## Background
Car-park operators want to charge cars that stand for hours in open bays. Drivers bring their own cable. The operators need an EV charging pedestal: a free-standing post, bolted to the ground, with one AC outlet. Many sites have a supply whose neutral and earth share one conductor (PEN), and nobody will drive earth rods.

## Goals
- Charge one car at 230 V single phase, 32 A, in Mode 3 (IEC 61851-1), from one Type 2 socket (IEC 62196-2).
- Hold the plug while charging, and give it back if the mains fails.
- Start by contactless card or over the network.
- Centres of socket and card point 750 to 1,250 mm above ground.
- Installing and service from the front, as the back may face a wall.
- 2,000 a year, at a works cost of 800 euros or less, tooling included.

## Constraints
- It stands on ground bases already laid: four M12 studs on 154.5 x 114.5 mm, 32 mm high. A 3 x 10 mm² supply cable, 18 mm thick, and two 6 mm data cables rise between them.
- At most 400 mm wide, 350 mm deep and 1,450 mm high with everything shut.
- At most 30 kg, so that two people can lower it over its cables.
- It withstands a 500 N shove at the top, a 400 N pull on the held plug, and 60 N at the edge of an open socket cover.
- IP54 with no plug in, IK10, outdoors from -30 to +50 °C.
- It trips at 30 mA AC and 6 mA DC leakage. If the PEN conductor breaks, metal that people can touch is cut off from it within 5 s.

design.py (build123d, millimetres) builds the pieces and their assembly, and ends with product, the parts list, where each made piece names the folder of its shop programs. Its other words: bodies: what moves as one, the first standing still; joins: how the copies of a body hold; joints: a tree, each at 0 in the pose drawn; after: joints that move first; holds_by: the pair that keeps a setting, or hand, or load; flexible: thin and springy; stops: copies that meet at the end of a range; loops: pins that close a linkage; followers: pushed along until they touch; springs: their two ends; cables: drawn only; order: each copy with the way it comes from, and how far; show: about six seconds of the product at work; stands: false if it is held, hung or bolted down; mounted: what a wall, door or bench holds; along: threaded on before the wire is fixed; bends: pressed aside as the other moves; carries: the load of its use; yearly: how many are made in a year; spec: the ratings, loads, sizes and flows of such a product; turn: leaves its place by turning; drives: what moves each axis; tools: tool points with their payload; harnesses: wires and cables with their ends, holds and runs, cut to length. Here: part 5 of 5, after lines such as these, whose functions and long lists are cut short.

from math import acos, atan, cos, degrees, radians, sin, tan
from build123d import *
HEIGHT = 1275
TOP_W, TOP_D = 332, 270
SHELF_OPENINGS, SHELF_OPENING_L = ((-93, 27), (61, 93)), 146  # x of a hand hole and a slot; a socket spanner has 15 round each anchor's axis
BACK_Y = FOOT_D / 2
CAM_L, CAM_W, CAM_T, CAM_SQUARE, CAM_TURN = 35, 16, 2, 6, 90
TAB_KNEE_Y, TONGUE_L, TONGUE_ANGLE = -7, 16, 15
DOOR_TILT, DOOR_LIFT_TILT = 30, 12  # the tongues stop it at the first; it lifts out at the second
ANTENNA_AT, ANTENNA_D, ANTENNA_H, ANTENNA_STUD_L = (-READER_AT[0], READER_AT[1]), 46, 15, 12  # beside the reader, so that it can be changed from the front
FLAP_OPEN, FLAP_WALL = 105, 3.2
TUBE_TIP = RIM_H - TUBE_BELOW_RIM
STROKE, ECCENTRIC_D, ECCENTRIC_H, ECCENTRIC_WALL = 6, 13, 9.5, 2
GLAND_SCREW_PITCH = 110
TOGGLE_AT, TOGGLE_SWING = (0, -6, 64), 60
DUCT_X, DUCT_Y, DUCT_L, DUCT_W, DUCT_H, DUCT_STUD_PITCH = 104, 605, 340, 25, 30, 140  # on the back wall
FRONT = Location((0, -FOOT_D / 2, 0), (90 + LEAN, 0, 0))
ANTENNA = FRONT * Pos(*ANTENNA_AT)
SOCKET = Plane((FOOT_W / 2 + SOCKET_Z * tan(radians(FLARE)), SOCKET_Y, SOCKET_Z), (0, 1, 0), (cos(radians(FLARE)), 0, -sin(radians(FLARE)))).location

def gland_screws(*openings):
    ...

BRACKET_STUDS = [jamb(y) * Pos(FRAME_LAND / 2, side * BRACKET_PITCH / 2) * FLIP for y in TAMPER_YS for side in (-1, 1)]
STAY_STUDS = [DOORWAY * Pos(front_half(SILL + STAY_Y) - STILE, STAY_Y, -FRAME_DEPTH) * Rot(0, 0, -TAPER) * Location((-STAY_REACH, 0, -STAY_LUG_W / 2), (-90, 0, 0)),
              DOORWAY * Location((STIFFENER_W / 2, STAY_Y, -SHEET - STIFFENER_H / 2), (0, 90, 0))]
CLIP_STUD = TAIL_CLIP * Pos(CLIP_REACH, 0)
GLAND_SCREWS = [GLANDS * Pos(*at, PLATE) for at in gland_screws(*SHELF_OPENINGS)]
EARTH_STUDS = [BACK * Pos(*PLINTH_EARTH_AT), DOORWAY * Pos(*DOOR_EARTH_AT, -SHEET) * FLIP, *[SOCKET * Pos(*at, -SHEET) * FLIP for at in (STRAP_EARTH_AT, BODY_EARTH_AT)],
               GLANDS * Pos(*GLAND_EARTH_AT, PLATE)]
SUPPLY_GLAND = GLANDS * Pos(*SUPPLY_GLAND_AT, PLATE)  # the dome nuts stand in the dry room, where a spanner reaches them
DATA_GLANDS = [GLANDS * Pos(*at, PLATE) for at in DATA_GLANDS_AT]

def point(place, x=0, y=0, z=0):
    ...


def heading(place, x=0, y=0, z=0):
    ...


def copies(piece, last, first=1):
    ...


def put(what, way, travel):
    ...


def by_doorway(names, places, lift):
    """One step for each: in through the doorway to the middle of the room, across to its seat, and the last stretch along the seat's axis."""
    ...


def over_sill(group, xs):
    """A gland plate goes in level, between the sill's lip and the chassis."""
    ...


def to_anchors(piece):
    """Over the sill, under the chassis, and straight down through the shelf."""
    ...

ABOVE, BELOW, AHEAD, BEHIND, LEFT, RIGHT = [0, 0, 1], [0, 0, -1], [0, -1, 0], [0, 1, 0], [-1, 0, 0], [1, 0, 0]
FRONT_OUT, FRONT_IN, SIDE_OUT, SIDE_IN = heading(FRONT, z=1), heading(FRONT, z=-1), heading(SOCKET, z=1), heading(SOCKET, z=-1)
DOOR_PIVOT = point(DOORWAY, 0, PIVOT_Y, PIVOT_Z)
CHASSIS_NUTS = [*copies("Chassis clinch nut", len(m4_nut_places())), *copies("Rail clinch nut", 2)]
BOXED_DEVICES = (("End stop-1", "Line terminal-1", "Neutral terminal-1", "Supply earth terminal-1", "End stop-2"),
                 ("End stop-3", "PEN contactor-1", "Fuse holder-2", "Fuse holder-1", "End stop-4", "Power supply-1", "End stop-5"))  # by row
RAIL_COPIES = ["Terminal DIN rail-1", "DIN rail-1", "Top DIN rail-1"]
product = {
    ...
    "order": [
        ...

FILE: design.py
        {"group": "inlet box", "steps": [
            {"put": ["Inlet box-1"]},
            put(copies("Rail insert", 4), AHEAD, 100),
            put(RAIL_COPIES[:2], AHEAD, 100),
            put(copies("Rail screw", 4), AHEAD, 100),
            *[put(device, AHEAD, 100) for row in BOXED_DEVICES for device in row]]},  # each clips onto its rail
        {"group": "chassis", "steps": [
            {"put": ["Chassis plate-1"]},
            put(CHASSIS_NUTS, BEHIND, 30),
            put("@inlet box", AHEAD, 100),
            put("Top DIN rail-1", AHEAD, 20),
            put([*copies("Inlet box screw", 4), *copies("Rail screw", 6, 5)], AHEAD, 100),
            *[put(device, LEFT, 200) for device in (
                "Earth terminal-2", "Contactor-1", "Mirror contact-1", "Earth terminal-1", "Energy meter-1", ["Breaker-1", "Breaker toggle-1", "Shunt trip-1"], "End stop-6")],
            put(["Leakage sensor-1", "Panel heater-1", "Protection board-1", "Controller base-1"], AHEAD, 100),
            put([*copies("Sensor screw", 2), *copies("Heater screw", 2), *copies("Protection board screw", 4), *copies("Controller base screw", 4)], AHEAD, 100),
            put("Controller board-1", AHEAD, 100),
            put(copies("Controller board screw", 4), AHEAD, 100),
            put("Controller lid-1", AHEAD, 100),
            put(copies("Controller lid screw", 4), AHEAD, 100),
            put(copies("Shield pillar", 6), AHEAD, 100)]},
        put(copies("Chassis spacer", 4), AHEAD, 300),
        put("@chassis", AHEAD, 300),
        put(copies("Chassis nut", 4), AHEAD, 300),
        *[step for k in (1, 2) for step in (
            {"group": f"tamper switch {k}", "steps": [
                {"put": [f"Switch bracket-{k}"]},
                put([f"Door switch-{k}", f"Door switch plunger-{k}"], FRONT_IN, 30),
                put(f"Door switch nut-{k}", FRONT_OUT, 30)]},
            {"put": [f"@tamper switch {k}"], "path": [heading(FRONT, z=-30), [60, 0, 0], [0, -100, 0]]})],
        *by_doorway(copies("Bracket nut", 4), BRACKET_STUDS, 20),
        *by_doorway(["Cable clip-1", "Clip nut-1"], [CLIP_STUD] * 2, 20),
        *[{"put": [f"Stay {part}-1"], "path": [heading(STAY_STUDS[0], z=20), [-30, 0, 0], [0, -100, 0]]} for part in ("bush", "eye", "nut")],
        *by_doorway(copies("Earth nut", 4, 3), EARTH_STUDS[2:], 30),

        # On site, with door, shield and gland plates off, the pedestal is lowered over the cables.
        put(copies("Anchor stud", 4), BELOW, 40),
        *to_anchors("Anchor washer"),
        *to_anchors("Anchor nut"),
        {"group": "gland plate", "steps": [
            {"put": ["Gland plate-1"]},
            put("Gland plate earth stud-1", BELOW, 20),
            put(["Supply gland-1", "Supply gland seal-1", "Supply gland washer-1"], ABOVE, 20),
            put(["Data gland-1", "Data gland seal-1", "Data gland washer-1"], ABOVE, 20),
            put(["Breather vent-1", "Breather vent washer-1"], BELOW, 20),
            put(["Supply gland locknut-1", "Data gland locknut-1"], BELOW, 20),
            put("Breather vent nut-1", ABOVE, 20)]},
        {"group": "data gland plate", "steps": [
            {"put": ["Data gland plate-1"]},
            put(["Data gland-2", "Data gland seal-2", "Data gland washer-2"], ABOVE, 20),
            put("Data gland locknut-2", BELOW, 20)]},
        over_sill("@data gland plate", SHELF_OPENINGS[1]),  # each is threaded on with its cables leant toward the doorway
        over_sill("@gland plate", SHELF_OPENINGS[0]),
        *[{"put": [name], "path": [[0, 0, 45], [0, -GLAND_SCREW_PITCH / 2 - 10 - y, 0], [-x, 0, 20], [0, -TOP_D, 0]]}
          for name, (x, y) in zip(copies("Gland plate screw", len(GLAND_SCREWS)), gland_screws(*SHELF_OPENINGS))],
        *by_doorway(["Earth nut-1"], EARTH_STUDS[:1], 120),
        *by_doorway(["Earth nut-5"], EARTH_STUDS[4:], 30),
        *[{"put": [f"Duct cover-{k}"], "path": [[0, -20, 0], [0, 0, -80], [0, -90, 0], [-side * DUCT_X, 0, 0], [0, -200, 0]]} for k, side in ((1, -1), (2, 1))],
        {"group": "shield", "steps": [{"put": ["Touch shield-1"]}, put("Warning label-1", AHEAD, 20)]},
        put("@shield", AHEAD, 250),
        put(copies("Shield screw", 6), AHEAD, 250),

        {"group": "stiffener", "steps": [{"put": ["Door stiffener-1"]}, put("Stay stud-2", RIGHT, 20)]},
        {"group": "door", "steps": [
            {"put": ["Door-1"]},
            put("Door tab-1", FRONT_IN, 30),
            put("@stiffener", FRONT_IN, 30),
            put("Earth stud-2", FRONT_IN, 30),  # the door is now dressed and coated
            put("Door gasket-1", FRONT_IN, 30),
            put(["Cam lock barrel-1", "Cam lock plug-1", "Cam lock O-ring-1", "Cam lock seal-1"], FRONT_OUT, 40),
            put("Cam lock nut-1", FRONT_IN, 40),
            put("Cam lock cam-1", FRONT_IN, 20),
            put("Cam screw-1", FRONT_IN, 20),
            *[{"put": [part], "path": [[20, 0, 0], heading(FRONT, z=-30)]} for part in ("Stay bush-2", "Stay eye-2", "Stay thumb nut-1")],
            put("Earth nut-2", FRONT_IN, 30)]},
        {"put": ["@door"], "turn": {"at": DOOR_PIVOT, "axis": RIGHT, "angle": DOOR_LIFT_TILT},
         "path": [heading(FRONT * Rot(DOOR_LIFT_TILT, 0, 0), y=6), heading(FRONT * Rot(DOOR_LIFT_TILT + TONGUE_ANGLE, 0, 0), y=21), [0, -100, 0]]},
    ],
    "show": [
        {"move": {"flap": FLAP_OPEN}, "seconds": 1},
        {"move": {"lock motor": 180}, "seconds": 0.5},
        {"light": True, "seconds": 0.8},
        {"move": {"lock motor": 0}, "seconds": 0.5},
        {"move": {"flap": 0}, "seconds": 0.6},
        {"move": {"cam lock": CAM_TURN}, "seconds": 0.4},
        {"move": {"door": DOOR_TILT}, "seconds": 1.2},
        {"move": {"breaker": TOGGLE_SWING}, "seconds": 0.3},
        {"move": {"breaker": 0}, "seconds": 0.3},
        {"move": {"door": 0}, "seconds": 1},
        {"move": {"cam lock": 0}, "seconds": 0.4},
    ],
    "spec": {
        "size": [None, BACK_Y - point(ANTENNA, 0, ANTENNA_D / 2, ANTENNA_H)[1], HEIGHT],
        "grams": 25000,
        "volts": 230, "amps": 32, "hz": 50, "watts": 7400, "ka": 6, "watts_lost": 30, "ip": 54, "use": "outdoor", "celsius": [-30, 50], "ambient": 55, "hot": {"Panel heater-1": 45},
        "swap": {"pull": ABOVE, "grip": "Door-1", "release": "cam lock", "live": False, "tools": True},
        "work": [{"drive": "lock motor", "by": "motor", "out": "lock pin", "travel": STROKE, "newtons": 8, "rated": 45}],
        "loads": [{"on": "Roof-1", "newtons": 500, "way": BEHIND}, {"joint": "flap", "newtons": 60},  # a shove at the top; the flap forced against its stop
                  {"on": "Socket housing-1", "newtons": 400, "way": SIDE_OUT}],  # a pull on the locked plug
        "mates": [
            ["Socket housing-1", "type 2 female", point(SOCKET, 0, 0, TUBE_TIP), SIDE_OUT],
            ["DIN rail-1", "DIN rail"], ["Breaker-1", "DIN foot"], ["Contactor-1", "DIN foot"], ["PEN contactor-1", "DIN foot"], ["Line terminal-1", "DIN foot"],
            ["Gland plate-1", "gland hole M32", point(SUPPLY_GLAND), ABOVE], ["Gland plate-1", "gland hole M16", point(DATA_GLANDS[0]), ABOVE],
            ["Earth stud-1", "stud M6"], ["Gland plate earth stud-1", "stud M6"],
        ],
    },
}
